We move goods racks between storage and picking stations by hand truck, and want driverless vehicles to do it.
We need a latent lifting warehouse AGV: a low vehicle that drives under a rack, lifts it and carries it away.

1. Volume is 400 vehicles a year, at a works cost of about €7,500 each.
2. It carries 600 kg. The load's centre lies up to 0.9 m above the floor and up to 100 mm off the rack's centre in any direction.
3. Our racks are 1,300 mm square, with a flat underside 310 mm above the floor. Their legs leave 1,200 mm clear both ways, and the vehicle must turn on the spot between them.
4. It lifts a rack at least 15 mm off the floor, within 5 s, and does so 500,000 times in its life.
5. It can turn a loaded rack a quarter turn within 3 s, and can keep the rack's heading while it turns itself.
6. It finds its way by codes on the floor, and checks the label under each rack's centre.
7. It travels at 1.3 m/s or more loaded and 1.6 m/s or more empty, and stops within 2.2 m from full speed.
8. People walk in the same aisles. The vehicle must satisfy ISO 3691-4, also when it backs onto its charger.
9. The supply is 51.2 V nominal. One charge lasts 8 hours at a mean draw of 180 W.
10. Our charging docks have two sprung contacts, 64 mm apart and 100 mm above the floor, for 30 A. The vehicle's contacts must be dead away from the dock.
11. The floor is painted concrete (friction 0.5) with steps up to 3 mm.
12. The mezzanine limits the vehicle's own mass to 220 kg.
13. The site is dry and indoors, with some grit. IP20 is enough.

## Design

**What a tall, off-centre rack demands**

Three cases govern the layout:

- Lifting: 600 kg plus about 48 kg of moving plate and carrier is 648 × 9.81 = 6.4 kN.
- Tilting: 600 kg set 100 mm off centre gives 5,886 N × 0.1 m = 590 N m.
- Driving: I allow 195 kg for the vehicle, so 795 kg must start, corner and stop with its load centre 0.9 m up.

The rack allows 310 mm of height. The middle must stay open, because one reader looks down at the floor code and one looks up at the rack's label.

**Options weighed**

| Choice | Taken | Alternative, and why it loses |
|---|---|---|
| Drive | Two driven wheels level with the plate's centre, four casters | An axle 250 mm off centre sweeps a circle of about 1.5 m; the legs leave 1.2 m |
| Ground contact | Two rockers and a front beam, three pivots in all | A rigid six-wheel frame can unload a driven wheel on a step. Springs strong enough for a twofold grip margin when loaded (2.2 kN) would lift the empty vehicle (1.9 kN) |
| Lift | Four screws, one motor | A scissor at 10° needs 6.4 / tan 10° = 36 kN. One central screw blocks the readers. Four motors add three servos and their drivers |
| Shell | Welded sheet steel | Large moulds are hard to pay back on 400 a year |

**Standing on three points**

Each rocker joins a driven wheel to a rear caster and swings on a pin 160 mm behind the axle. The front beam swings 340 mm ahead of it. The support triangle leaves about 150 mm beside the plate's centre and 160 mm behind it.

With the load 100 mm off, 50 mm remain at the side. The load alone would then tip at 9.81 × 50 / 900 = 0.55 m/s². The loaded vehicle is therefore limited to 0.5 m/s² in pulling away and cornering. Straight braking meets the triangle's long sides at a slant, with only 0.45 of its push across them. It would tip the load at 0.55 / 0.45 = 1.2 m/s², so 0.7 m/s² is allowed there.

About 0.68 × 0.59 = 40 % of a centred load rests on the driven wheels. A 0.7 m/s² stop shifts weight forward and leaves them an estimated 37 %, so it needs a friction of 0.7 / (9.81 × 0.37) = 0.19. For the lighter wheel under an off-centre load I estimate 0.39, against the floor's 0.5.

**What each axis needs and has**

- **Wheels.** Starting at 0.5 m/s² with 2 % rolling drag takes (398 + 156) N × 0.09 m / 2 = 25 N m per wheel. A 750 W servo through 15:1 gives 2.39 × 15 × 0.93 = 33 N m rated and 100 peak. On 180 mm tyres, 200 rpm is 1.9 m/s. A wheel carries about 2.3 kN at worst at rest; its gearbox takes 8 kN.
- **Lift.** Another 750 W servo, 10:1 gearbox and 24-tooth pinion turn a hollow idler, which turns four 36-tooth gears. The Tr24 × 5 screws turn at 200 rpm, so 60 mm takes 3.6 s. Rated force is 12 kN against 6.4. The 4.2° lead angle holds the load, and the motor has a brake.
- **Turn.** A 600 kg rack 1.3 m square has 169 kg m², and 6 more with its load 100 mm off centre. A quarter turn in 3 s needs 0.70 rad/s², or 122 N m. A 400 W servo through 200:1 gives 1.27 × 200 × 0.8 = 203 N m. That is 41 N m at the pinion, and the gearbox takes 100.

The screws stand on a 288 mm circle. A load 100 mm toward one puts about 3.6 kN on it and pulls the opposite one up with some 450 N. Each screw therefore has a tapered bearing below and a shimmed, capped ball bearing above. Four 20 mm posts take the side loads. A four-point slewing bearing takes the tilting moment and leaves a 104 mm opening.

**A stiff plate in 20 mm**

The load plate is 850 × 600 × 10 mm aluminium on a 10 mm steel frame with four arms. With 600 kg on the plate's ends I estimate 4 mm of sag. The lowered top is at 275 mm and the raised top at 335.

**Materials and processes at 400 a year**

| Pieces | Material | Process, and what it asks |
|---|---|---|
| Base plate, webs, cross members | S355, 10 mm | Laser-cut, tabbed and slotted so they locate for welding; windows save mass |
| Rockers, front beam | S355, 20 mm | Laser-cut, welded, then bored and spot-faced on the mill |
| Shell | DC01, 1.5 mm | Laser-cut, rolled corners, ground seams |
| Lift base, deck, carrier | 6061-T6 | Laser-cut and drilled in a jig, then milled at seats and slots |
| Lift screws and nuts | 42CrMo4, phosphor bronze | Turned; nuts tapped |
| Gears | 42CrMo4 | Hobbed and hardened |
| Wheel hubs and tyres | 6061-T6, polyurethane | Turned; tyre injected round the hub |
| Trays | 5052-H32 | Laser-cut; the battery tray is bent |
| Lamp lenses | PC | Injection-moulded: 1,600 a year carry a small tool |

The cost aim decides the cut-and-weld construction and the single lift motor.

**Seeing people**

The scanner sits in the low nose, and its fields are set to 230° because the riser behind it hides the rest. Nothing looks back, so the vehicle turns on the spot and reverses only onto its charger, at 0.05 m/s. The rear edge switches after 2 mm, a 50 ms response takes 2.5 mm, and braking takes 0.05² / (2 × 0.7) = 1.8 mm. That uses 6.3 of the 9 mm of rubber outside its rail. It guards only the bare vehicle, as a carried rack reaches 0.19 m further back. And a turning rack's corners swing 0.92 m out, unseen at the back and along the sides. A second safety scanner must watch the rear, and the two must stand at opposite corners to cover the sides as well; their places, and fields that leave out a carried rack's legs, have to be worked out. Only then may the vehicle also back off from a step, and loaded it must then brake at 0.5 m/s² at most: a load 100 mm back leaves 60 mm behind it and alone would tip at 9.81 × 60 / 900 = 0.65 m/s².

On a trip the drivers brake first. The holding brakes close at standstill.

**Power, cables and grit**

A 51.2 V, 30 Ah pack holds 1,536 Wh. Eight hours above a 20 % reserve take 1,440 / 0.8 = 1,800 Wh, so it must grow to 36 Ah, plus what ageing takes, for which room has to be found. The rear copper contacts lie 64 mm apart, sunk between plastic ribs, behind a contactor that may close only after docking is confirmed; the signal for that isn't in the model yet.

Motors, gearboxes, bearings, casters, battery, drivers, safety parts and computer are bought. The loom runs round the lift over a shelf, behind two fences and through a duct. Three drag-chain-grade cables reach the carrier in a hanging U of about 52 mm radius. No cable enters the turning plate, so it can turn endlessly.

A bellows closes the lift well, sheet bands enclose the gears, and fenders catch what the tyres throw.

**Building and servicing it**

1. Weld and coat the frame, arms and shell halves.
2. Build rockers, beam and lift on the bench.
3. Bolt the rockers and beam down on dowels, then lower in the lift.
4. Fit electrics and loom, then the battery.
5. Fit guards, bumpers, shell, bellows and plate.

Each nut is turned up against the carrier before it is screwed fast, so all four bear. A wheel comes off through its arch. The battery needs the plate, bellows and rear shell off first. That is slow, and the price of a closed, low body.

**Check against the brief**

| Target | Verdict |
|---|---|
| 400 a year, €7,500 | Not costed, which must be done before release; served by cut sheet and one lift motor, but the second scanner and larger pack add to it |
| 600 kg, 0.9 m high, 100 mm off | Lift force met: 6.4 of 12 kN. Tipping met by calculation: counting the vehicle's own weight, a wheel lifts at 1.1 m/s² at worst in pulling away, against 0.5 allowed; off-centre grip to be tested |
| Pass under 310 mm | Met: 275 mm |
| Turn between legs | Met: 1,070 mm circle over the bumpers, in 1,200 |
| Lift 15 mm in 5 s | Time met: full stroke 3.6 s. Height is 25 mm, or about 21 after plate sag; the 6 mm to spare cover a lean of 0.37° toward a corner leg, and the lean under an off-centre load is to be measured |
| 500,000 lifts | To be tested. The cross member's weld end is the hot spot, estimated at 850,000 at worst; nut wear is open |
| Quarter turn in 3 s, heading kept | Torque met: 122 of 203 N m. The plate turns endlessly; keeping the heading is to be tested |
| Codes and labels | Readers face both ways; reading to be tested |
| 1.3 and 1.6 m/s | Met: 1.5 (set limit) and 1.9 |
| Stop in 2.2 m | To be tested. Braking takes 1.6 m loaded and 1.8 m empty, which leaves about 0.2 s to respond |
| ISO 3691-4 | Missed: the rear and sides are blind while a rack turns. To be assessed once the second scanner has its place. For backing onto the charger, the rear edge's force on a leg is to be measured |
| 8 h at 180 W | Missed: sent to charge at 20 %, it runs 6.8 h, and only from full to empty 8.5 h. With 36 Ah it would run 8.2 h to the same reserve, but only while new; the allowance for ageing has to be worked out |
| Charging dock | Met: 64 mm apart, 100 mm up, and 30 A through a 40 A fuse and 6 mm² cable. Open: the contacts lie 18 mm inside the rear edge's face, so the buyer must say how far the dock's reach; and they are sure to be dead away from it only once a docking signal governs the contactor |
| 3 mm steps | Swing met: 0.5° of 3°. Creeping over with the load forward needs 0.46 × 3.7 = 1.7 kN at the front casters, but grip gives 0.5 × 2.4 = 1.2 kN. The steps are therefore marked in the map before loaded trials, and the computer crosses them at 0.3 m/s or more; to be tested. Missed after a stop at a step: the run-up takes backing off, which waits for the rear scanner |
| 220 kg | 195 kg estimated, some 4 more with scanner and 36 Ah, plus the allowance for ageing; to be weighed |
| IP20 | Plugs and terminals are covered; to be tested |

**Open points**

The model that follows still lacks:

- sight to the rear and along the sides, which holds up its release
- the larger pack, which holds it up too
- the docking signal for the charge contactor, needed before release as well

design.py (build123d, millimetres) builds the pieces and their assembly, and ends with product, the parts list, where each made piece names the folder of its shop programs. Its other words: bodies: what moves as one, the first standing still; joins: how the copies of a body hold; joints: a tree, each at 0 in the pose drawn; stops: copies that meet at the end of a range; couples: gears, screws, belts and cables; rolls: how it runs on the floor; cables: drawn only; order: each copy with the way it comes from, and how far; show: about six seconds of the product at work; along: threaded on before the wire is fixed; slings: cloth or cord fast to two bodies; carries: the load of its use; yearly: how many are made in a year; spec: the ratings, loads, sizes and flows of such a product; turn: leaves its place by turning; drives: what moves each axis; tools: tool points with their payload. Part 1 of 5:

FILE: design.py
"""Latent lifting warehouse AGV for 600 kg: x forward, y left, z up, origin on the floor under the plate's centre."""
import math
from functools import cache

from build123d import *


# Body
BODY_L, BODY_W, CORNER_R = 900, 640, 75
END, SIDE = BODY_L / 2, BODY_W / 2
CORNER_X, CORNER_Y = END - CORNER_R, SIDE - CORNER_R
BASE_Z, FRAME_T = 22, 10
FLOOR = BASE_Z + FRAME_T
SKIN, NOSE_Z, TOP_Z = 1.5, 170, 220
ROOF = TOP_Z - SKIN
SEAM, ARCH_R = 10, 115
STEP_X, RISER_X, RISER_R, RISER_LAP = 125, 148, 40, 10
RISER_FRONT = 330
RISER_Y = SIDE - (RISER_FRONT - RISER_X)
OPENING_HALF, OPENING_FRONT, OPENING_BAY = 162, 240, (128, 186)  # the lift's opening
# A bellows closes it: the ends, width and corner of its inside, then its folds, their depth and the cuff that is bonded
BELLOWS_ENDS, BELLOWS_W, BELLOWS_R, FOLDS, FOLD_DEPTH, CUFF = (-166, 224), 340, 15, 3, 20, 8
BELLOWS_RIM, BELLOWS_SCREWS_OUT, BELLOWS_SCREWS_X = 44, 36, 100
SHELL_SCREW_X, SHELL_SCREW_Z, SHELL_HOLE = (133, 343), 62, 6.6  # the holes leave room to set the seam
TOP_SCREWS = ((-122, 279), (158, 255))
LAMP_Z, LAMP_H, LENS_LIP, LENS_T, LENS_GAP = 60, 17, 3, 2, 1.6
LAMP_CARRIER_R, LAMP_STRIP = 67, (10, 2.4)
SPEAKER_AT, SPEAKER_RINGS, SPEAKER_HOLE = (275, 96), (10, 20), 4
NAME_AT, NAME_SIZE, NAME_RIVETS, NAME_T, RIVET_HOLE = (-300, 148), (108, 62), (98, 52), 1, 3.3
BAY_Y, BAY_Z, BAY_SIZE = 100, 106, (70, 106)
STATUS_Z, STATUS_SIZE = 146, (68, 28)
PORT_Z, PORT_SIZE, PORT_PITCH = 72, (112, 32), 36
GAUGE_AT, GAUGE_SIZE = (-182, 69), (52, 40)
RADIO_AT, RADIO_SIZE = (178, 110), (60, 96)
ANTENNA_Z, ANTENNA_SIZE, NOSE_BRACKET, NOSE_BRACKET_SCREWS = 120, (30, 50, 3), (68, 150), ((-17, -22), (-17, 22))
PANE_T, PANE_LAP = 3, 4
SCANNER_X, SCANNER_Z, SCANNER_W, SCANNER_HOLES = 400, 125, 76, (30, 56)
SCANNER_CUT = (338, 442, 94)
SCANNER_PLUGS, SCANNER_PLUG = ((-14, 32), (14, 32)), (15, 46)  # straight M12 plugs to IEC 61076-2-101
BUMPER_X, BUMPER_Z, BUMPER_H, BUMPER_OUT, BUMPER_GAP = 280, 28, 15, 12, 1
FOOT_GAP = 1  # behind the bumpers the walls stand clear of the base plate, which bends under load
RAIL_Z, RAIL_H, RAIL_T = BASE_Z + FRAME_T / 2, 10, 3
RAIL_SCREWS_X, RAIL_SCREWS_Y = 320, (-220, -110, 0, 110, 220)
GUARD_T, GUARD_R, GUARD_RISE, GUARD_L, GUARD_FOOT, GUARD_SCREWS = 3, 100, 4, 150, 26, ((115, 301), (139, 301))
GUARD_CORNER = 9  # the foot passes the pivot pin's head
FENDER_R, FENDER_GAP, FENDER_GATE = GUARD_R + 1, 3, (104, 148)  # the housing round each tyre, and its gate for the hub

# Wheels and suspension
WHEEL_R, WHEEL_W, WHEEL_Y = 90, 50, 268
RIM_R, DISH_R, DISH_FLOOR_R, WEB_Z, BOSS_R = 74, 64, 53, 17, 32
CROWN_R, TYRE_LIP = 82.5, 5  # the tyre wraps round the rim's knurled crown
AXLE_D, AXLE_SHOULDER, AXLE_KEY = 45, 4, (14, 9, 20)
CAP_D, CAP_T, CAP_PCD = 58, 6, 27
NOTCH_X, NOTCH_Y = 100, 263
ARM_T, ARM_TOP, ROCKER_Y = 20, 135, 249
# The rated load is 600 kg with its centre up to 0.9 m high and up to 100 off the plate's centre, in any direction. With it:
#   a wheel lifts at 2.3 m/s2 or more if the load is centred; at its worst place at 1.3 sideways, 1.1 pulling away and 1.8 braking.
#   The loaded vehicle pulls away and corners at 0.5 m/s2 at most, and stops at 0.7.
#   In that stop the driven wheels keep 37 % of the weight and the lighter needs a friction of 0.39 at most; a painted floor gives 0.5.
PIVOT_X, PIVOT_Z, BEAM_X, SWING = -160, 72, 340, 3
ROCKER_WINDOWS, BEAM_WINDOW = ((-94, 90, 76, 54), (-229, 90, 82, 54)), (56, 93, 54, 58)  # centre, length and height
PIN_D, PIN_L, BUSH_D, BUSH_FLANGE, BUSH_FLANGE_T = 25, 82, 32, 42, 7
BOSS_T, SPOT_FACE, END_PLAY = 18, 46, 0.2  # the arms are faced for their bushes
PIN_GROOVE = (22, 7)  # takes the set screw and its burr
SEAT_W, SEAT_T, SEAT_H, SEAT_SCREWS, SEAT_SUNK, SEAT_DOWEL_DEPTH = 65, 25, 60, 44, 9, 15
SEAT_OFFSET = BOSS_T / 2 + BUSH_FLANGE_T + END_PLAY + SEAT_T / 2
BUFFER_AT, BUFFER_D, BUFFER_H = 65, 25, 10
# The arms' lower edge meets a buffer at the end of the swing.
ARM_BOTTOM = PIVOT_Z - (PIVOT_Z - FLOOR - BUFFER_H) * math.cos(math.radians(SWING)) + (BUFFER_AT + BUFFER_D / 2) * math.sin(math.radians(SWING))
REAR_CASTER, FRONT_CASTER = (-365, 232), (BEAM_X, 180)
CASTER_H, CASTER_R, CASTER_TRAIL, CASTER_HOLES, CASTER_WELL = 100, 32.5, 25, 80, 140
SHELF_W, SHELF_T, SHELF_NOTCH = 106, 10, (52, 27)
# Arm, gearbox and motor dip into this well when their buffer is squeezed
DRIVE_WELL = ((-5, NOTCH_Y, 1), (-5, 162, 6), (70, 162), (78, 170), (208, 170, 6), (208, 232, 6), (NOTCH_X, 232, 6))
DRIVE_PILOT, DRIVE_PCD, DRIVE_FACE, DRIVE_AXIS, DRIVE_RATIO = 70, 100, 50, 38, 15
# Servo flanges: square, pilot, bolt circle, screw, shaft, shaft length, body length
SERVO_750, SERVO_400 = (80, 70, 90, 5, 19, 35, 145), (60, 50, 70, 4, 14, 30, 120)

# Frame
WEB_Y, WEB_ENDS, WEB_TOP, WEB_LOW = 153, (-426, 245), 152, 90
CROSS_X, CROSS_HALF, CROSS_TOP = -206, 233, 86
CROSS_SHOULDER, CROSS_NOSE = WEB_Y + 15, FLOOR + 8
TAIL_X, FRONT_X, FRONT_TOP = -415, 230, 150
TENON, TENON_H, SLOT_PLAY = 40, 8, 0.5
WEB_TENONS, CROSS_TENON, TAIL_TENON = (-250, -40, 150), 80, 90
TAB_W, TAB_H, TAB_T = 30, 42, 6
# Windows that save weight. The one in the base plate is a cross between the lift's four screws, and the lift base closes it.
WINDOW_R, LIFT_WINDOW_ENDS, LIFT_WINDOW_HALF, LIFT_WINDOW_BAY = 16, (-160, 145), 76, (58, 122)
WEB_WINDOWS = ((-324, 92, 172, 84), (-52, 92, 108, 80), (64, 92, 92, 80))  # centre, length and height
FRONT_WINDOW, TAIL_WINDOWS, CROSS_WINDOWS = (68, 86, 116, 80), ((0, 88, 116, 84), (112, 88, 48, 84)), ((0, 56, 72, 24), (94, 56, 72, 24))

# Lift and turn
MODULE, PINION_N, IDLER_N, SCREW_GEAR_N, RING_N, BACKLASH = 2, 24, 108, 36, 120, 0.1
LIFT_RATIO, TURN_RATIO, STROKE, OVERRUN = 10, 40, 60, 2
STATION_R = MODULE * (IDLER_N + SCREW_GEAR_N) / 2
LIFT_PINION_X, TURN_PINION_X = -MODULE * (IDLER_N + PINION_N) / 2, MODULE * (RING_N + PINION_N) / 2
LIFT_REAR, LIFT_FRONT, LIFT_HALF, LIFT_CORNER = -174, 155, 142, 20
LIFT_BASE_T, LIFT_HOLDS, LIFT_DOWELS = 15, ((138, 94), (75, 126)), ((-135, 122), (135, -122))
DOWEL_SLOT = (10, 8.1)  # the rear dowel locates the lift base, and the front one clocks it in this slot
LIFT_TOP = FLOOR + LIFT_BASE_T
THRUST_BEARING, THRUST_Z = (20, 42, 15), 36  # tapered roller bearing 32004
STEADY_BEARING, IDLER_BEARING = (25, 47, 12), (100, 125, 13)  # ball bearings 6005 and 6820
SHAFT_PRESS, HOUSING_PRESS, HOUSING_PLAY = 0.012, 0.02, 0.02  # k6, N7 and H7 seats
SHIM, BEARING_CAP, BEARING_CAP_SCREWS = (37, 47, 0.5), (58, 4), 44  # shim ring DIN 988
GEAR_Z, GEAR_W, IDLER_Z, IDLER_W, PINION_W = THRUST_Z + THRUST_BEARING[2], 20, 53, 16, 20
GEAR_BORE, GEAR_KEY, PINION_KEY, TOOTH_LEAD = 20, (6, 6, 16), (6, 6, 18), 1.5
HUB_BORE, HUB_SHOULDER_D, RETAINER_PCD, RETAINER_T = 88, 106, 142, 2
DECK_Z, DECK_T = 76, 20
DECK_TOP = DECK_Z + DECK_T
STEADY_Z = DECK_TOP - SHIM[2] - STEADY_BEARING[2]
CASE_Z, CASE_SCREWS = (38, 92), (70, 110, DECK_Z + DECK_T / 2)
SPACER_D, SPACER_SPIGOT, SPACER_AT = 20, (14, 3), ((138, 56), (0, 128))
SCREW_D, SCREW_PITCH, SCREW_ENDS, THREAD_Z, COLLAR_D = 24, 5, (37.5, 249), 140, 30  # Tr24 x 5
NUT_D, NUT_FLANGE, NUT_FLANGE_T, NUT_L, NUT_SPIGOT, NUT_PCD = 36, 58, 10, 52, 4, 46
NUT_HOLES, NUT_SLOTS = 8, ((6, 20), (10, 9))  # width and depth of the slots that level the nuts, and of their heads' recesses
NUT_SWING, NIPPLE_THREAD = 180 / NUT_HOLES, 7
POST_AT, POST_D, POST_Z, POST_SPIGOT = (47, 116), 20, 54, (14, 4)
TOWER_D, TOWER_BORE, TOWER_SINK, TOWER_PCD, TOWER_TOP, GUIDE_D, GUIDE_L = 46, 28, 3, 37, 174, 26, 40
TOWER_RECESS = (48, 5.5)  # one counterbore under the deck takes a tower's three screw heads, 5.5 clear of the gears
CARRIER_Z, CARRIER_T, CARRIER_HALF, CARRIER_NOSE, CARRIER_CORNER = 201, 20, 133, (190, 80), 30
CARRIER_TOP = CARRIER_Z + CARRIER_T
HYPOID_PILOT, HYPOID_PCD, HYPOID_FACE, HYPOID_OFFSET, HYPOID_AXIS, HYPOID_SHOULDER = 60, 80, 40, 40, 42, 24
HYPOID_BACK_HOLES = ((64, -20), (64, 20))
SLEW_BORE, SLEW_RACE, SLEW_PCD, SLEW_H, SLEW_STEP, SLEW_DOWEL_DEPTH = 104, 164, 130, 28, 4, 12
RING_Z = CARRIER_TOP + SLEW_STEP + SLEW_H
DIAMOND_D, DIAMOND_H, DIAMOND_LAND, DIAMOND_WAIST = 7.95, 8, 1.6, 6  # the head of the pin that clocks the slewing bearing
DIAMOND_SHANK = 8.01  # 8 m6, pressed into the carrier

# Plate
PLATE_L, PLATE_W, PLATE_R, PLATE_Z, PLATE_T, PLATE_CHAMFER = 850, 600, 80, 263, 10, 1.5
PAD_T, PAD_INSET, PAD_HOLE = 2, 2, 221
RING_D, RING_BORE, RING_PCD, RING_SUNK = 220, 150, 195, (16, 5)
STAR_R, STAR_PCD, STAR_ROOT, STAR_TIP, STAR_TIP_R = 210, 254, 85, (340, 190), 22  # the steel frame under the plate
INSERT_X, INSERT_D = 250, 42
COVER_D, COVER_T, COVER_PCD = 148, 2, 124
HOOD_D, HOOD_BORE, HOOD_TOP, DIFFUSER_Z, DIFFUSER_T = 100, 92, 258, 227, 2
HOOD_Z, HOOD_FLOOR, READER_HOLES, READER_PLUG_Y = 196, 4, (30, 15), 37
HOOD_PASS, HOOD_SLOT, GROMMET_HOLE = 40, 5, 12
BRIDGE_HALF, BRIDGE_W, BRIDGE_SCREWS = 52, 56, (72, 18)
ZERO_AT, ZERO_HOLE = (166, 58), 18
FLAG_FOOT = (112, 122)  # its lower and upper edge
LIMIT_X, LIMIT_Y, LIMIT_Z, LIMIT_SCREWS = -150, -62, (FLAG_FOOT[0], FLAG_FOOT[1] + STROKE), ((-164, -50), (-164, -74))
FLAG_X, FLAG_SCREWS = -134, ((-118, -50), (-118, -64))
COLLAR_RISE, COLLAR_PILLARS, COLLAR_LAP, COLLAR_PLAY = 15, (72, 122), 10, 3  # the bellows' collar on the carrier
COLLAR_Z = CARRIER_TOP + COLLAR_RISE
GEAR_GUARD_Z = (COLLAR_Z + SKIN, RING_Z - 2.5)  # the guards that stand on it
SENSOR_L, SENSOR_GAP, SENSOR_HOLE, SENSOR_SLOT, BRACKET_T, STOUT_T = 40, 2, 12.3, 16, 2, 3

# Electrics
# No control stands out further than 9 behind the safety edges' faces.
PANEL_X, PANEL_T, PANEL_HALF, PANEL_TOP, PANEL_HOLE = 429, 3, 141, 166, 22.3
PANEL_SCREWS, SCANNER_BRACKET_SCREWS = ((394, -110), (394, 0), (394, 110)), (26, (97, 109))
FRONT_STOP_AT, SWITCH_AT, BUTTONS_AT = (-100, 84), (100, 90), ((-117, 135), (-83, 135), (100, 137))
REAR_STOP_AT, REAR_STOP_X, REAR_STOP_SCREWS, REAR_STOP_WINDOW = (205, 188), -430, ((-411, 183), (-411, 227)), (76, 52)
TRAY_T, TRAY_REAR, TRAY_FRONT, TRAY_OUT, TRAY_WAIST = 4, -432, 140, 310, 262
TRAY_TOP = WEB_TOP + TRAY_T
TRAY_SCREWS_X, PILLARS = (-400, -232), ((-322, 302), (-117, 278), (124, 276), (-116, 198))
BATTERY_X, BATTERY_SIZE, STRAP_W, STRAP_SCREWS = -311, (182, 270, 164), 50, (-326, -296)
BATTERY_TRAY_SCREWS, BATTERY_TRAY_R, BATTERY_WINDOW = (146, 200), 4, (120, 236)
BATTERY_RECESS, HANDLE_X, HANDLE_POCKET, HANDLE_BAR = 36, 60, (52, 120), (14, 10)
BLOCK_Z, BLOCK_SIZE, BLOCK_SCREWS, CHARGE_WINDOW = 100, (170, 124, 28), (146, 60), (124, 70)
CONTACT_Y, CONTACT_SIZE, CONTACT_SCREWS, CONTACT_TOP, CONTACT_RECESS = 32, (40, 96, 10), 56, 54, 4
# The loom's way: over a shelf above the front beam, behind a fence on each side of the lift, and through a duct across its gearbox.
LOOM_SHELF, LOOM_SHELF_SCREWS, LOOM_SHELF_NOTCH = (130, 200), (-80, 0, 80), (82, 52)
FENCE_Y, FENCE_HALF, FENCE_TOP, FENCE_SCREWS_X = OPENING_HALF + 1, 118, 212, (-100, 100)
DUCT_SIZE, DUCT_ENDS, DUCT_PITCH, DUCT_SLOTS = 30, (-136, 126), 12, range(-5, 16)
# Clips on the front member hold the fixed ends of the cables that flex: the right wheel's, the left wheel's and the carrier's.
FRONT_CLIPS, CLIP_BORES = ((-134, 141), (134, 141), (-116, 135)), (13, 13, 11, 11)
CLIP_W, CLIP_WALL, CLIP_TAB, CLIP_REACH = 12, 2.5, 1.6, 16
# The carrier's cables hang in a U of this span, from a clip on a bracket under the turn gearbox.
LOOP_SPAN, LOOP_X, LOOP_Z = 100, 197, 98
LOOP_CLIP = (FRONT_CLIPS[2][0] + LOOP_SPAN, LOOP_Z)
# Holes for the loom's ties, which are left out
TIE_HOLE, TRAY_TIES = 5.5, [(x, 164) for x in (-365, -265)]
FENCE_TIES, SHELF_TIES = [(x, z) for x in (-90, -30, 30, 90) for z in (166, 204)], [(x, y) for x in (250, 290, 330) for y in (-75, -35, 35, 75)]
SPEAKER_HOLES, SPEAKER_SCREWS = 53, ((255, -292), (295, -292))
BOARD_AT, BOARD_SIZE, BOARD_T, STANDOFF_H = (-33, 214), (150, 90), 1.6, 8
LID_RISE, LID_GAP, LID_SKIRT, LID_WINDOW = 12, 1, 16, (12, 9)
BOARD_HOLES = [(x, y) for x in (-70, 0, 70) for y in (-40, 40)]
PLUG_NAMES = ("supply", "computer", "battery", "charge coil", "low limit", "high limit", "turn zero", "gauge",
              "lamp 1", "lamp 2", "drivers", "speaker", "start", "brake release", "lamp 3", "lamp 4")
BOARD_PLUGS = dict(zip(PLUG_NAMES, [(x, y) for y in (-34, 34) for x in (-55, -41, -27, -13, 13, 27, 41, 55)]))

# Fasteners: pitch, clearance hole, counterbore, cap head, key
PITCH = {3: 0.5, 4: 0.7, 5: 0.8, 6: 1, 8: 1.25}
CLEAR = {3: 3.4, 4: 4.5, 5: 5.5, 6: 6.6, 8: 9}
COUNTERBORE = {3: 6.5, 4: 8, 5: 10, 6: 11, 8: 15}
CAP_HEAD = {3: 5.5, 4: 7, 5: 8.5, 6: 10, 8: 13}
HEX_KEY = {3: 2.5, 4: 3, 5: 4, 6: 5, 8: 6}
SINK = 2.24  # a countersunk head's diameter over its thread's, ISO 10642
LEAD_IN = 0.5
EDGE_BREAK = 0.3  # on the cut edges that a hand meets

UP = (Align.CENTER, Align.CENTER, Align.MIN)
DOWN = (Align.CENTER, Align.CENTER, Align.MAX)


def polar(r, degrees):
    return r * math.cos(math.radians(degrees)), r * math.sin(math.radians(degrees))


def circle_of(pcd, count, start=0, about=(0, 0)):
    return [(about[0] + x, about[1] + y) for x, y in (polar(pcd / 2, start + 360 * k / count) for k in range(count))]


def corners(w, h, about=(0, 0)):
    return [(about[0] + i * w / 2, about[1] + j * h / 2) for i in (-1, 1) for j in (-1, 1)]


def both_sides(points):
    return [(x, side * y) for side in (-1, 1) for x, y in points]


STATIONS = circle_of(2 * STATION_R, 4, 45)
POSTS = corners(2 * POST_AT[0], 2 * POST_AT[1])
SPACERS = corners(2 * SPACER_AT[0][0], 2 * SPACER_AT[0][1]) + both_sides(SPACER_AT[1:])
LIFT_SCREWS = [p for x, y in LIFT_HOLDS for p in corners(2 * x, 2 * y)]
TOWER_SCREWS = [p for post in POSTS for p in circle_of(TOWER_PCD, 3, math.copysign(90, post[1]), post)]
NUT_SCREWS = [p for station in STATIONS for p in circle_of(NUT_PCD, 4, 0, station)]
CASTERS = both_sides([REAR_CASTER]) + both_sides([FRONT_CASTER])
SEATS = [Pos(PIVOT_X, side * ROCKER_Y + way * SEAT_OFFSET, FLOOR) for side in (-1, 1) for way in (-1, 1)] + [Pos(BEAM_X + way * SEAT_OFFSET, 0, FLOOR) * Rot(0, 0, 90) for way in (-1, 1)]
SEAT_HOLES = [tuple((seat * Pos(way * SEAT_SCREWS / 2, 0)).position)[:2] for seat in SEATS for way in (-1, 1)]
SEAT_DOWELS = [tuple(seat.position)[:2] for seat in SEATS]  # they set the wheels' toe and the bushes' end play
BUFFERS = [(PIVOT_X + way * BUFFER_AT, side * ROCKER_Y) for side in (-1, 1) for way in (-1, 1)] + both_sides([(BEAM_X, BUFFER_AT)])
GUARD_HOLES = both_sides([(way * x, y) for way in (-1, 1) for x, y in GUARD_SCREWS])
SLEW_DOWELS = circle_of(SLEW_PCD, 2, 90)
READER_FIXING = corners(2 * READER_HOLES[0], 2 * READER_HOLES[1])
READER_SCREWS = READER_FIXING[::3]  # each of the two readers takes one diagonal
# The bumper rails' screws: place on the base plate's edge, and the way that edge faces
RAIL_HOLES = [((RAIL_SCREWS_X, side * SIDE), (0, side)) for side in (-1, 1)] + [((END, y), (1, 0)) for y in RAIL_SCREWS_Y]
RAIL_HOLES_BOTH = RAIL_HOLES + [((-x, -y), (-u, -v)) for (x, y), (u, v) in RAIL_HOLES]
EARTH_X = -256
CLINCH_HOLE = 6.4
# The bellows' frame has three screws in each half of the roof.
BELLOWS_FRONT_HOLES, BELLOWS_REAR_HOLES = ([(end + way * BELLOWS_SCREWS_OUT, 0), *both_sides([(way * BELLOWS_SCREWS_X, BELLOWS_W / 2 + BELLOWS_SCREWS_OUT)])] for way, end in zip((1, -1), BELLOWS_ENDS[::-1]))
BELLOWS_HOLES = BELLOWS_FRONT_HOLES + BELLOWS_REAR_HOLES
COLLAR_HOLES = corners(2 * COLLAR_PILLARS[0], 2 * COLLAR_PILLARS[1])
HYPOID_HOLES = {x: circle_of(HYPOID_PCD, 4, 45, (x, 0)) for x in (LIFT_PINION_X, TURN_PINION_X)}

# Bought units on the trays and the floor: centre, size, screw pattern
UNITS = {
    "Traction driver": ((-358, -231), (100, 130, 25), (88, 120)),
    "Lift driver": ((-252, -231), (100, 130, 25), (88, 120)),
    "Minus bar": ((-184, -226), (24, 90, 22), (0, 80)),
    "Fuse": ((-144, -226), (36, 80, 20), (0, 68)),
    "Drive contactor": ((-78, -222), (44, 80, 28), (0, 68)),
    "Charge contactor": ((-16, -222), (44, 80, 28), (0, 68)),
    "Converter": ((62, -222), (84, 80, 28), (72, 68)),
    "Computer": ((-304, 228), (130, 120, 28), (118, 110)),
    "Safety controller": ((94, 222), (84, 80, 28), (72, 68)),
    "Inertial unit": ((192, 70), (40, 56, 18), (0, 46)),
    "Brake resistor": ((212, 277), (120, 56, 26), (100, 46)),
}
RIGHT_UNITS, LEFT_UNITS, FLOOR_UNITS = list(UNITS)[:7], list(UNITS)[7:9], list(UNITS)[9:]


def unit_holes(*names):
    return [p for name in names for p in sorted(set(corners(*UNITS[name][2], UNITS[name][0])))]


# ---------------------------------------------------------------- features that many pieces share

def facing(at, way, x_dir=None):
    """The place at a point whose z looks that way."""
    return Location(Plane(at, x_dir, way) if x_dir else Plane(origin=at, z_dir=way))


def outline(points):
    """A flat face through corners (x, y) or (x, y, radius)."""
    with BuildSketch(mode=Mode.PRIVATE) as sketch:
        Polygon(*[p[:2] for p in points], align=None)
        for x, y, r in (p for p in points if len(p) > 2):
            fillet(sketch.vertices().sort_by_distance((x, y, 0))[0], r)
    face = sketch.face()
    return face if face.normal_at().Z > 0 else -face


def folded(points, t, r):
    """The section of a bent strip: its first face runs through points, the metal lies to the left, r is the inside radius."""
    way = [(Vector(b) - Vector(a)).normalized() for a, b in zip(points, points[1:])]
    first, second = [], []
    for k, p in enumerate(points):
        a, b = way[max(k - 1, 0)], way[min(k, len(way) - 1)]
        q = Vector(p) + Vector(-a.Y - b.Y, a.X + b.X) * (t / (1 + a.dot(b)))
        turn = a.cross(b).Z
        first.append((*p, r + t * (turn > 0)) if abs(turn) > 1e-6 else tuple(p))
        second.append((q.X, q.Y, r + t * (turn < 0)) if abs(turn) > 1e-6 else (q.X, q.Y))
    return outline(first + second[::-1])


def windows(*openings, mirrored=False):
    """Rounded openings (x, y, length, height), and if mirrored their twins at -x."""
    with BuildSketch(mode=Mode.PRIVATE) as sketch:
        for x, y, length, height in openings:
            with Locations((x, y), *[(-x, y)] * (mirrored and x != 0)):
                RectangleRounded(length, height, WINDOW_R) if height > 2 * WINDOW_R else SlotOverall(length, height)
    return sketch.sketch


def turned(points):
    """A solid of revolution about z through (radius, z) or (radius, z, chamfer)."""
    line = []
    for k, p in enumerate(points):
        here = Vector(p[:2])
        near = (points[k - 1], points[(k + 1) % len(points)])
        line += [tuple(here + (Vector(q[:2]) - here).normalized() * p[2])[:2] for q in near] if len(p) > 2 else [p]
    with BuildPart(mode=Mode.PRIVATE) as part:
        revolve(Plane.XZ * outline(line), Axis.Z)
    return part.part


def ring(bore, d, z0, z1, lead=LEAD_IN):
    edge = (lead,) if lead else ()
    inside = edge if bore else ()
    return turned([(bore / 2, z0, *inside), (d / 2, z0, *edge), (d / 2, z1, *edge), (bore / 2, z1, *inside)])


def drilling(d, depth, mouth=0, point=False, head=None):
    """What a hole takes away below z = 0: mouth is its chamfer, head a counterbore's (diameter, depth)."""
    top = [(head[0] / 2, 0), (head[0] / 2, -head[1]), (d / 2, -head[1])] if head else [(d / 2 + mouth, 0), (d / 2, -mouth)] if mouth else [(d / 2, 0)]
    return turned([(0, 0), *top, (d / 2, -depth), (0, -depth - 0.18 * d * point)])


def countersunk(size, depth):
    return drilling(CLEAR[size], depth, (SINK * size - CLEAR[size]) / 2)


def counterbored(size, depth, sunk):
    return drilling(CLEAR[size], depth, head=(COUNTERBORE[size], sunk))


def tapped(size, depth):
    """A blind thread with its tap drill three pitches deeper."""
    core, end = (size - PITCH[size]) / 2, depth + 3 * PITCH[size]
    return turned([(0, 0), (size / 2, 0), (size / 2, -depth), (core, -depth), (core, -end), (0, -end - 0.36 * core)])


def grease_way(depth):
    """A nipple's M6 thread, whose tap drill goes on to the bearing."""
    core = (6 - PITCH[6]) / 2
    return turned([(0, 0), (3, 0), (3, -NIPPLE_THREAD), (core, -NIPPLE_THREAD), (core, -depth), (0, -depth - 0.36 * core)])


def from_above(points, z):
    return [Pos(x, y, z) for x, y in points]


def from_below(points, z):
    return [Pos(x, y, z) * Rot(180, 0, 0) for x, y in points]


def along_x(points, x, way=1):
    return [facing((x, y, z), (way, 0, 0), (0, way, 0)) for y, z in points]


def along_y(points, y, way=1):
    return [facing((x, y, z), (0, way, 0), (-way, 0, 0)) for x, z in points]


def copies_at(shape, places):
    return [shape.moved(place) for place in places]


def cut_edges(part):
    """The edges round both broad sides of a sheet piece and round its windows, without those of its screw holes."""
    beside = {}
    for face in part.faces():
        for edge in face.edges():
            beside.setdefault(edge, []).append(face)
    first = part.faces().filter_by(GeomType.PLANE).sort_by(SortBy.AREA)[-1]
    back = min((f for f in part.faces().filter_by(GeomType.PLANE) if f.normal_at().dot(first.normal_at()) < -0.999), key=lambda f: (f.center() - first.center()).length)
    broad = [first, back]
    for face in broad:
        for edge in face.edges():
            broad += [f for f in beside[edge] if f not in broad and f.normal_at(edge @ 0.5).dot(face.normal_at(edge @ 0.5)) > 0.999]
    return ShapeList(edge for edge, faces in beside.items() if len(faces) == 2 and sum(f in broad for f in faces) == 1 and not (edge.is_closed and edge.radius < 10))


def gear_face(teeth):
    """Involute teeth of 20 degrees, with a tooth on +x."""
    pitch = MODULE * teeth / 2
    base, root, tip = pitch * math.cos(math.radians(20)), pitch - 1.25 * MODULE, pitch + MODULE
    involute = lambda r: math.degrees(math.tan(a := math.acos(min(base / r, 1))) - a)
    half = lambda r: math.degrees((math.pi * MODULE / 2 - BACKLASH) / (2 * pitch)) + involute(pitch) - involute(r)
    start, edges = max(base, root), []
    radii = [start + (tip - start) * k / 3 for k in range(4)]
    for k in range(teeth):
        a = 360 * k / teeth
        for way in (-1, 1):
            flank = [polar(r, a + way * half(r)) for r in radii]
            edges.append(Edge.make_spline([Vector(p) for p in flank]))
            if start > root:
                edges.append(Edge.make_line(polar(root, a + way * half(root)), flank[0]))
        edges.append(Edge.make_three_point_arc(polar(tip, a - half(tip)), polar(tip, a), polar(tip, a + half(tip))))
        edges.append(Edge.make_three_point_arc(polar(root, a + half(root)), polar(root, a + 180 / teeth), polar(root, a + 360 / teeth - half(root))))
    face = Face(Wire.combine(edges)[0])
    return face if face.normal_at().Z > 0 else -face


def keyway_to(bore, key):
    """How far a hub's keyway reaches from the axis, DIN 6885."""
    return bore / 2 + {6: 2.8, 14: 3.8}[key[0]]


def key_floor(bore, key):
    return bore / 2 - {6: 3.5, 14: 5.5}[key[0]]


def hub_keyway(bore, key, z0, z1):
    with BuildPart(mode=Mode.PRIVATE) as part:
        with Locations((0, 0, z0)):
            Box(keyway_to(bore, key), key[0], z1 - z0, align=(Align.MIN, Align.CENTER, Align.MIN))
    return part.part


def key_shape(bore, key, z=0, square=False):
    """A key in its seat on +x, with its middle at z: DIN 6885 A, or B if its ends are square."""
    with BuildPart(mode=Mode.PRIVATE) as part:
        with BuildSketch(Plane.YZ.offset(key_floor(bore, key))):
            with Locations((0, z)):
                (Rectangle if square else SlotOverall)(key[2], key[0], rotation=90)
        extrude(amount=key[1])
    return part.part


# ---------------------------------------------------------------- shell

def u_path(start, out=0):
    """The way round one end of the body, from the right side to the left."""
    return [(start, -SIDE - out), (END + out, -SIDE - out), (END + out, SIDE + out), (start, SIDE + out)]


RISER_PATH = [(STEP_X, -SIDE), (RISER_X, -SIDE), (RISER_FRONT, -RISER_Y), (RISER_FRONT, RISER_Y), (RISER_X, SIDE), (STEP_X, SIDE)]
SIDE_WALLS = Plane.XZ.offset(-SIDE - 1)
LAMPS = [Pos(x, y, LAMP_Z) * Rot(0, 0, angle) for (x, y), angle in zip(corners(2 * CORNER_X, 2 * CORNER_Y), (180, 90, 270, 0))]


def brushed(wall, size):
    """A wall with its cut edges broken, but for the seams, which are welded and ground flush. The lamp slots are broken outside only: the lenses are bonded behind them."""
    def plain(edge):
        x, y, z = (round(v, 2) for v in edge @ 0.5)
        seam = z == ROOF or x >= STEP_X and z >= NOSE_Z - SKIN
        slot = abs(x) >= CORNER_X and abs(y) >= CORNER_Y and abs(z - LAMP_Z) <= LAMP_H / 2
        return not (seam or slot)

    with BuildPart(mode=Mode.PRIVATE) as flare:
        half = [(CORNER_R - size, LAMP_H / 2), (CORNER_R + size, LAMP_H / 2 + 2 * size)]
        revolve(Plane.XZ * outline(half + [(r, -z) for r, z in half[::-1]]), Axis.Z, 90)
    with BuildPart(mode=Mode.PRIVATE) as part:
        add(wall)
        chamfer(cut_edges(part.part).filter_by(plain), size)
        add(copies_at(flare.part, LAMPS), mode=Mode.SUBTRACT)
    return part.part


def plain_wall():
    """What both halves share: the wall round +x with wheel arches, screw holes, lamp slots and the bumper cables' notches."""
    with BuildPart(mode=Mode.PRIVATE) as wall:
        extrude(Plane.XY.offset(FLOOR) * folded(u_path(SEAM / 2), SKIN, CORNER_R - SKIN), ROOF - FLOOR)
        with BuildSketch(SIDE_WALLS):
            with Locations((0, WHEEL_R)):
                Circle(ARCH_R)
                Rectangle(2 * ARCH_R, WHEEL_R, align=(Align.CENTER, Align.MAX))
            with Locations(*[(x, SHELL_SCREW_Z) for x in SHELL_SCREW_X]):
                Circle(SHELL_HOLE / 2)
            with Locations((BUMPER_X + 2, FLOOR)):
                Rectangle(14, 12)
            with Locations((BUMPER_X, FLOOR)):
                Rectangle(END, 2 * FOOT_GAP, align=(Align.MIN, Align.CENTER))
        extrude(amount=BODY_W + 2, mode=Mode.SUBTRACT)
        with Locations((CORNER_X, CORNER_Y, LAMP_Z)):
            Box(2 * CORNER_R, 2 * CORNER_R, LAMP_H, align=(Align.MIN, Align.MIN, Align.CENTER), mode=Mode.SUBTRACT)
        with Locations((CORNER_X, -CORNER_Y, LAMP_Z)):
            Box(2 * CORNER_R, 2 * CORNER_R, LAMP_H, align=(Align.MIN, Align.MAX, Align.CENTER), mode=Mode.SUBTRACT)
    return wall.part


@cache
def make_front_wall(edge_break=EDGE_BREAK):
    with BuildPart() as wall:
        add(plain_wall())
        with Locations((STEP_X, 0, NOSE_Z - SKIN)):
            Box(END, 2 * BODY_W, TOP_Z, align=(Align.MIN, Align.CENTER, Align.MIN), mode=Mode.SUBTRACT)
        grille = [SPEAKER_AT, *[p for r in SPEAKER_RINGS for p in circle_of(2 * r, 8, 0, SPEAKER_AT)]]
        add(copies_at(drilling(SPEAKER_HOLE, SKIN, edge_break), along_y(grille, -SIDE, -1)), mode=Mode.SUBTRACT)
        with BuildSketch(Plane.YZ.offset(END)):
            for at, size in (((-BAY_Y, BAY_Z), BAY_SIZE), ((BAY_Y, BAY_Z), BAY_SIZE), ((0, STATUS_Z), STATUS_SIZE), ((0, PORT_Z), PORT_SIZE), (RADIO_AT, RADIO_SIZE)):
                with Locations(at):
                    RectangleRounded(*size, 4)
            with Locations(GAUGE_AT):
                RectangleRounded(*GAUGE_SIZE, 1)
        extrude(amount=-SKIN, mode=Mode.SUBTRACT)
        if edge_break:
            add(brushed(wall.part, edge_break), mode=Mode.REPLACE)
    return wall.part


@cache
def make_rear_wall(edge_break=EDGE_BREAK):
    with BuildPart() as wall:
        add(plain_wall(), rotation=(0, 0, 180))
        with BuildSketch(Plane.XZ.offset(SIDE)):
            with Locations(*corners(*NAME_RIVETS, NAME_AT)):
                Circle(RIVET_HOLE / 2)
        extrude(amount=-SKIN, mode=Mode.SUBTRACT)
        with BuildSketch(Plane.YZ.offset(-END)):  # windows for the charging contacts and the rear stop button
            with Locations((0, BLOCK_Z)):
                RectangleRounded(*CHARGE_WINDOW, 6)
            with Locations(REAR_STOP_AT):
                SlotOverall(*REAR_STOP_WINDOW)
        extrude(amount=SKIN, mode=Mode.SUBTRACT)
        if edge_break:
            add(brushed(wall.part, edge_break), mode=Mode.REPLACE)
    return wall.part


@cache
def make_riser():
    with BuildPart() as riser:
        extrude(Plane.XY.offset(NOSE_Z) * folded(RISER_PATH, SKIN, RISER_R - SKIN), ROOF - NOSE_Z)
    return riser.part


@cache
def make_nose_deck(edge_break=EDGE_BREAK):
    back, front, width = SCANNER_CUT
    inner = [(STEP_X, -SIDE + 2.5), (RISER_X - RISER_LAP, -SIDE + 2.5), (RISER_FRONT - RISER_LAP, -RISER_Y + 2.5)]
    with BuildPart() as deck:
        with BuildSketch(Plane.XY.offset(NOSE_Z - SKIN)):
            add(outline([(STEP_X, -SIDE), (END, -SIDE, CORNER_R), (END, SIDE, CORNER_R), (STEP_X, SIDE), *[(x, -y) for x, y in inner], *inner[::-1]]))
            with Locations(((back + front) / 2, 0)):
                RectangleRounded(front - back, width, 14, mode=Mode.SUBTRACT)
        extrude(amount=SKIN)
        if edge_break:
            chamfer(cut_edges(deck.part).group_by(Axis.Z)[-1], edge_break)
    return deck.part


@cache
def make_front_top(edge_break=EDGE_BREAK):
    half, front, (bay_x, bay_y) = OPENING_HALF, OPENING_FRONT, OPENING_BAY
    bends = [(*p, RISER_R) for p in RISER_PATH[1:-1]]
    with BuildPart() as top:
        with BuildSketch(Plane.XY.offset(ROOF)):
            add(outline([(SEAM / 2, -SIDE), *bends, (SEAM / 2, SIDE), (SEAM / 2, half), (bay_x, half, 8), (bay_x, bay_y, 10), (front, bay_y, 10), (front, -half, 15), (SEAM / 2, -half)]))
            with Locations(*both_sides(TOP_SCREWS[1:])):
                Circle(SHELL_HOLE / 2, mode=Mode.SUBTRACT)
            with Locations(*BELLOWS_FRONT_HOLES):
                Circle(CLINCH_HOLE / 2, mode=Mode.SUBTRACT)
        extrude(amount=SKIN)
        if edge_break:
            chamfer(cut_edges(top.part).group_by(Axis.Z)[-1], edge_break)
    return top.part


@cache
def make_rear_top(edge_break=EDGE_BREAK):
    half = OPENING_HALF
    with BuildPart() as top:
        with BuildSketch(Plane.XY.offset(ROOF)):
            add(outline([(-SEAM / 2, SIDE), (-END, SIDE, CORNER_R), (-END, -SIDE, CORNER_R), (-SEAM / 2, -SIDE), (-SEAM / 2, -half), (-half, -half, 15), (-half, half, 15), (-SEAM / 2, half)]))
            with Locations(*both_sides(TOP_SCREWS[:1])):
                Circle(SHELL_HOLE / 2, mode=Mode.SUBTRACT)
            with Locations(*BELLOWS_REAR_HOLES):
                Circle(CLINCH_HOLE / 2, mode=Mode.SUBTRACT)
        extrude(amount=SKIN)
        if edge_break:
            chamfer(cut_edges(top.part).group_by(Axis.Z)[-1], edge_break)
    return top.part


GUARD_TOP_HOLES = [(way * x, -y) for way in (-1, 1) for x, y in TOP_SCREWS]
GUARD_FOOT_HOLES = [p for p in GUARD_HOLES if p[1] < 0]
# Self-clinching nuts sit on the guard's inner faces
GUARD_NUTS = along_y([(way * SHELL_SCREW_X[0], SHELL_SCREW_Z) for way in (-1, 1)], SKIN + GUARD_T - SIDE) + from_above(GUARD_FOOT_HOLES, FLOOR + GUARD_T) + from_below(GUARD_TOP_HOLES, ROOF - GUARD_T)


@cache
def make_wheel_guard(edge_break=EDGE_BREAK):
    """The black arch behind the shell's seam, drawn for the right side. It carries both shell halves."""
    face, neck, tongue = -SIDE + SKIN, STEP_X - 3, -OPENING_HALF
    section = folded([(tongue, ROOF), (face, ROOF), (face, FLOOR), (face + GUARD_FOOT, FLOOR)], GUARD_T, GUARD_T)
    flange = [(neck, face - 1), (neck, face + 10), (neck + 50, face + 60, 5), (neck + 50, face + 76, 5), (12, face + 76, 5), (12, tongue)]
    with BuildPart() as guard:
        extrude(Plane.YZ * section, 200, both=True)
        with BuildPart(mode=Mode.INTERSECT):
            extrude(Plane.XY.offset(NOSE_Z - 10) * outline(flange + [(-p[0], *p[1:]) for p in flange[::-1]]), TOP_Z)
            Box(2 * GUARD_L, 2 * BODY_W, NOSE_Z - 10, align=UP)
        with BuildSketch(Plane.XZ.offset(SIDE)):
            with Locations((0, WHEEL_R + GUARD_RISE)):
                Circle(GUARD_R)
                Rectangle(2 * GUARD_R, WHEEL_R, align=(Align.CENTER, Align.MAX))
        extrude(amount=-2 * GUARD_FOOT, mode=Mode.SUBTRACT)
        with BuildSketch(Plane.XY.offset(FLOOR)):
            with Locations((-GUARD_L, face + GUARD_FOOT), (GUARD_L, face + GUARD_FOOT)):
                RegularPolygon(GUARD_CORNER, 4)
        extrude(amount=GUARD_T, mode=Mode.SUBTRACT)
        add(copies_at(drilling(CLINCH_HOLE, GUARD_T), GUARD_NUTS), mode=Mode.SUBTRACT)
        if edge_break:
            chamfer(cut_edges(guard.part), edge_break)
    return guard.part


FENDER_HALF, FENDER_FOOT = FENDER_R + SKIN, FLOOR + FOOT_GAP
FENDER_TOP, FENDER_BEND = WHEEL_R + GUARD_RISE + FENDER_HALF, FENDER_R - 2
FENDER_PATH = [(FENDER_HALF, FENDER_FOOT), (FENDER_HALF, FENDER_TOP), (-FENDER_HALF, FENDER_TOP), (-FENDER_HALF, FENDER_FOOT)]
FENDER_BACK = Plane.XZ.offset(WHEEL_Y - FENDER_GAP)


@cache
def make_fender_arch():
    """Welded behind the guard, it runs over the tread from the base plate to the base plate and catches what the tyre throws"""
    back, toe, foot = SKIN + GUARD_T - SIDE, SKIN + GUARD_FOOT - SIDE + FOOT_GAP, FLOOR + GUARD_T
    with BuildPart() as arch:
        extrude(FENDER_BACK * folded(FENDER_PATH, SKIN, FENDER_BEND), -back - WHEEL_Y + FENDER_GAP)
        extrude(Plane.YZ * outline([(back, FLOOR), (toe, FLOOR), (toe, foot), (back + GUARD_T, foot), (back, foot + GUARD_T)]), GUARD_L, both=True, mode=Mode.SUBTRACT)
    return arch.part


@cache
def make_fender_wall():
    """Closes the arch toward the electrics. Its gate, below the tray, lets it drop over the hub"""
    (right, top_right, top_left, left), half, top = FENDER_PATH, FENDER_GATE[0] / 2, FENDER_GATE[1]
    gate = [(-half, FENDER_FOOT), (-half, top, 6), (half, top, 6), (half, FENDER_FOOT)]
    with BuildPart() as wall:
        extrude(FENDER_BACK * outline([right, (*top_right, FENDER_BEND + SKIN), (*top_left, FENDER_BEND + SKIN), left, *gate]), -SKIN)
    return wall.part


LENS_R = CORNER_R - SKIN


@cache
def make_lamp_lens():
    """A quarter ring about its corner's centre: the face fills the slot, the lips are bonded behind the wall."""
    face, lip, back = LAMP_H / 2 - 0.4, LAMP_H / 2 + LENS_LIP, LENS_R - LENS_T
    half = [(back - 0.15, 0), (back, lip), (LENS_R - 0.04, lip), (LENS_R, face), (CORNER_R - 0.1, face), (CORNER_R, 0)]
    with BuildPart() as lens:
        revolve(Plane.XZ * outline(half + [(r, -z) for r, z in half[-2:0:-1]]), Axis.Z, 90)
        with BuildSketch():
            with Locations((LENS_GAP, LENS_GAP)):
                Rectangle(2 * CORNER_R, 2 * CORNER_R, align=Align.MIN)
        extrude(amount=LAMP_H, both=True, taper=1, mode=Mode.INTERSECT)
    return lens.part


@cache
def make_lamp_carrier():
    """Stands on the base plate behind a lens, so that no wire leads to the shell"""
    r, leg = LAMP_CARRIER_R, 6
    with BuildPart() as carrier:
        extrude(Plane.XY.offset(FLOOR - LAMP_Z) * folded([(r, -leg), (r, r), (-leg, r)], STOUT_T, r - STOUT_T), LAMP_Z - FLOOR + LAMP_STRIP[0] / 2)
    return carrier.part


@cache
def make_lamp_strip():
    """Its back is stuck to the carrier, and its diodes look outward."""
    (h, t), r = LAMP_STRIP, LAMP_CARRIER_R
    with BuildPart() as strip:
        revolve(Rot(0, 0, 5) * (Plane.XZ * outline([(r, -h / 2), (r + t, -h / 2), (r + t, h / 2), (r, h / 2)])), Axis.Z, 80)
    return strip.part


@cache
def make_name_plate():
    with BuildPart() as plate:
        with BuildSketch():
            RectangleRounded(*NAME_SIZE, 3)
            with Locations(*corners(*NAME_RIVETS)):
                Circle(RIVET_HOLE / 2, mode=Mode.SUBTRACT)
        extrude(amount=NAME_T)
    return plate.part


def pane(size):
    with BuildPart() as part:
        with BuildSketch():
            RectangleRounded(size[0] + 2 * PANE_LAP, size[1] + 2 * PANE_LAP, 4)
        extrude(amount=PANE_T)
    return part.part


@cache
def make_status_pane():
    """The scanner's status lights show through it."""
    return pane(STATUS_SIZE)


@cache
def make_radio_pane():
    """The antenna sends through it."""
    return pane(RADIO_SIZE)


@cache
def make_bumper_rail():
    with BuildPart() as rail:
        extrude(Plane.XY.offset(RAIL_Z) * folded(u_path(BUMPER_X + 5, RAIL_T), RAIL_T, CORNER_R), RAIL_H / 2, both=True)
        add(copies_at(countersunk(3, RAIL_T), [facing((x + u * RAIL_T, y + v * RAIL_T, RAIL_Z), (u, v, 0)) for (x, y), (u, v) in RAIL_HOLES]), mode=Mode.SUBTRACT)
    return rail.part

@cache
def make_safety_edge():
    """Rubber switching edge, bonded over its rail; the shell passes behind it."""
    with BuildPart() as edge:
        extrude(Plane.XY.offset(BUMPER_Z) * folded(u_path(BUMPER_X, BUMPER_OUT), BUMPER_OUT - BUMPER_GAP, CORNER_R + BUMPER_GAP), BUMPER_H / 2, both=True)
        outer = lambda e: abs(e.center().Z - BUMPER_Z) > 1 and abs(e.center().X - BUMPER_X) > 1 and math.hypot(max(e.center().X - CORNER_X, 0), max(abs(e.center().Y) - CORNER_Y, 0)) > CORNER_R + BUMPER_OUT - 1
        fillet(edge.edges().filter_by(outer), 4)
        extrude(Plane.XY.offset(RAIL_Z) * folded(u_path(BUMPER_X + 4, RAIL_T), RAIL_T, CORNER_R), RAIL_H / 2, both=True, mode=Mode.SUBTRACT)
    return edge.part


# ---------------------------------------------------------------- wheels

CROWN = [(RIM_R, TYRE_LIP), (CROWN_R, TYRE_LIP, 0.5), (CROWN_R, WHEEL_W - TYRE_LIP, 0.5), (RIM_R, WHEEL_W - TYRE_LIP)]


@cache
def make_wheel_hub():
    """Axis z outward, inner face of the tyre at z = 0."""
    bore = AXLE_D / 2 + 0.01
    with BuildPart() as hub:
        add(turned([(bore, -AXLE_SHOULDER, 1), (BOSS_R, -AXLE_SHOULDER, 1), (BOSS_R, 0), (RIM_R, 0), *CROWN, (RIM_R, WHEEL_W), (DISH_R, WHEEL_W, 1),
                    (DISH_R - 2, WEB_Z + 6), (DISH_FLOOR_R, WEB_Z), (bore, WEB_Z, LEAD_IN)]))
        add(hub_keyway(AXLE_D, AXLE_KEY, -AXLE_SHOULDER, WEB_Z), mode=Mode.SUBTRACT)
    return hub.part


@cache
def make_tyre():
    """Polyurethane of 93 Shore A, moulded onto the primed rim; the tread is slightly crowned."""
    with BuildPart() as tyre:
        revolve(Plane.XZ * outline([(RIM_R, 0), (WHEEL_R - 0.5, 0, 3), (WHEEL_R, WHEEL_W / 2), (WHEEL_R - 0.5, WHEEL_W, 3), (RIM_R, WHEEL_W)]), Axis.Z)
        add(turned(CROWN), mode=Mode.SUBTRACT)
    return tyre.part


CAP_HOLES = circle_of(CAP_PCD, 4, 45)


@cache
def make_wheel_cap():
    with BuildPart() as cap:
        add(turned([(0, 0), (CAP_D / 2, 0, LEAD_IN), (CAP_D / 2, CAP_T, 1), (0, CAP_T)]))
        add(copies_at(drilling(CLEAR[8], CAP_T), from_above(CAP_HOLES, CAP_T)), mode=Mode.SUBTRACT)
    return cap.part


# ---------------------------------------------------------------- plate

STAR_TIPS = corners(2 * STAR_TIP[0], 2 * STAR_TIP[1])
PLATE_SCREWS = circle_of(STAR_PCD, 12, 15) + [(part * x, part * y) for x, y in STAR_TIPS for part in (0.6, 0.8, 1)]
INSERTS = [(-INSERT_X, 0), (INSERT_X, 0)]


@cache
def make_load_plate(edge_break=EDGE_BREAK):
    with BuildPart() as plate:
        with BuildSketch():
            RectangleRounded(PLATE_L, PLATE_W, PLATE_R)
        extrude(amount=PLATE_T)
        chamfer(plate.edges().group_by(Axis.Z)[-1], PLATE_CHAMFER)
        if edge_break:
            chamfer(plate.edges().group_by(Axis.Z)[0], edge_break)
        add(copies_at(drilling(RING_D + 0.8, PLATE_T), from_above([(0, 0)], PLATE_T)) + copies_at(drilling(INSERT_D, PLATE_T), from_above(INSERTS, PLATE_T)), mode=Mode.SUBTRACT)
        add(copies_at(drilling(6, PLATE_T), from_above(PLATE_SCREWS, PLATE_T)), mode=Mode.SUBTRACT)
    return plate.part


@cache
def make_pad():
    with BuildPart() as pad:
        with BuildSketch():
            RectangleRounded(PLATE_L - 2 * PAD_INSET, PLATE_W - 2 * PAD_INSET, PLATE_R - PAD_INSET)
            Circle(PAD_HOLE / 2, mode=Mode.SUBTRACT)
            with Locations(*INSERTS):
                Circle(INSERT_D / 2, mode=Mode.SUBTRACT)
        extrude(amount=PAD_T)
    return pad.part


@cache
def make_plate_insert():
    """Takes an M8 lifting eye; its flange bears under the plate."""
    r = INSERT_D / 2 + 0.04
    with BuildPart() as insert:
        add(turned([(4, -3), (r + 3, -3, LEAD_IN), (r + 3, 0), (r, 0), (r, PLATE_T, LEAD_IN), (4, PLATE_T)]))
    return insert.part


RING_SCREWS = circle_of(RING_PCD, 8)
STAR_T = PLATE_Z - RING_Z
RING_H, RING_SPIGOT = STAR_T + PLATE_T, SLEW_RACE + 1.9


@cache
def make_plate_frame():
    """Carries the plate out to its corners: with 600 kg on the plate's ends these sag 4 at most, at 50 MPa in the plate and 130 in the frame.
    The zero switch finds the hole in its disc"""
    with BuildPart() as frame:
        with BuildSketch():
            Circle(STAR_R)
            for x, y in STAR_TIPS:
                heading, spread = math.degrees(math.atan2(y, x)), math.degrees(math.acos((STAR_ROOT - STAR_TIP_R) / math.hypot(x, y)))
                flanks = [[Vector(polar(STAR_ROOT, a)), Vector(x, y) + Vector(polar(STAR_TIP_R, a))] for a in (heading - spread, heading + spread)]
                add(outline([tuple(p)[:2] for p in flanks[0] + flanks[1][::-1]]))
            with Locations(*STAR_TIPS):
                Circle(STAR_TIP_R)
            Circle(RING_SPIGOT / 2 + 0.3, mode=Mode.SUBTRACT)
            with Locations(ZERO_AT):
                Circle(ZERO_HOLE / 2, mode=Mode.SUBTRACT)
        extrude(amount=STAR_T)
        fillet(frame.edges().filter_by(Axis.Z).filter_by(lambda e: abs(math.hypot(e.center().X, e.center().Y) - STAR_R) < 0.1 and abs(e.center().Y) > 1), 30)
        add(copies_at(drilling(CLEAR[8], STAR_T), from_above(RING_SCREWS, STAR_T)) + copies_at(countersunk(6, STAR_T), from_below(PLATE_SCREWS, 0)), mode=Mode.SUBTRACT)
    return frame.part


@cache
def make_centre_ring():
    """Its spigot centres the plate frame in the slewing ring, on which z = 0 lies."""
    with BuildPart() as hub:
        add(turned([(RING_BORE / 2, -2), (RING_SPIGOT / 2, -2, LEAD_IN), (RING_SPIGOT / 2, STAR_T), (RING_D / 2, STAR_T, LEAD_IN), (RING_D / 2, RING_H, LEAD_IN), (RING_BORE / 2, RING_H, LEAD_IN)]))
        add(copies_at(drilling(CLEAR[8], PLATE_T, head=RING_SUNK), from_above(RING_SCREWS, RING_H)), mode=Mode.SUBTRACT)
    return hub.part


COVER_SCREWS = circle_of(COVER_PCD, 4, 45)


@cache
def make_bearing_cover():
    with BuildPart() as cover:
        with BuildSketch():
            Circle(COVER_D / 2)
            Circle(HOOD_D / 2 + 1.5, mode=Mode.SUBTRACT)
            with Locations(*COVER_SCREWS):
                Circle(CLEAR[3] / 2, mode=Mode.SUBTRACT)
        extrude(amount=COVER_T)
    return cover.part


@cache
def make_reader_hood():
    """The reader's plug goes through the wide hole in the floor, and its lead along the slot into the grommet's hole."""
    height = HOOD_TOP - HOOD_Z
    with BuildPart() as hood:
        add(turned([(HOOD_PASS / 2, 0), (HOOD_D / 2, 0, LEAD_IN), (HOOD_D / 2, height, LEAD_IN), (HOOD_BORE / 2, height, LEAD_IN), (HOOD_BORE / 2, HOOD_FLOOR), (HOOD_PASS / 2, HOOD_FLOOR)]))
        add(copies_at(drilling(CLEAR[3], HOOD_FLOOR), from_above(READER_FIXING, HOOD_FLOOR)) + copies_at(drilling(GROMMET_HOLE, HOOD_FLOOR), from_above([(0, READER_PLUG_Y)], HOOD_FLOOR)), mode=Mode.SUBTRACT)
        Box(HOOD_SLOT, READER_PLUG_Y, HOOD_FLOOR, align=(Align.CENTER, Align.MIN, Align.MIN), mode=Mode.SUBTRACT)
    return hood.part


@cache
def make_diffuser():
    """Bonded to the upper reader's ring light, and changed with it."""
    with BuildPart() as disc:
        with BuildSketch():
            Circle(HOOD_BORE / 2 - 0.8)
            Circle(8, mode=Mode.SUBTRACT)
            with Locations(*READER_SCREWS):  # a key reaches the reader's screws
                Circle(2, mode=Mode.SUBTRACT)
        extrude(amount=DIFFUSER_T)
    return disc.part
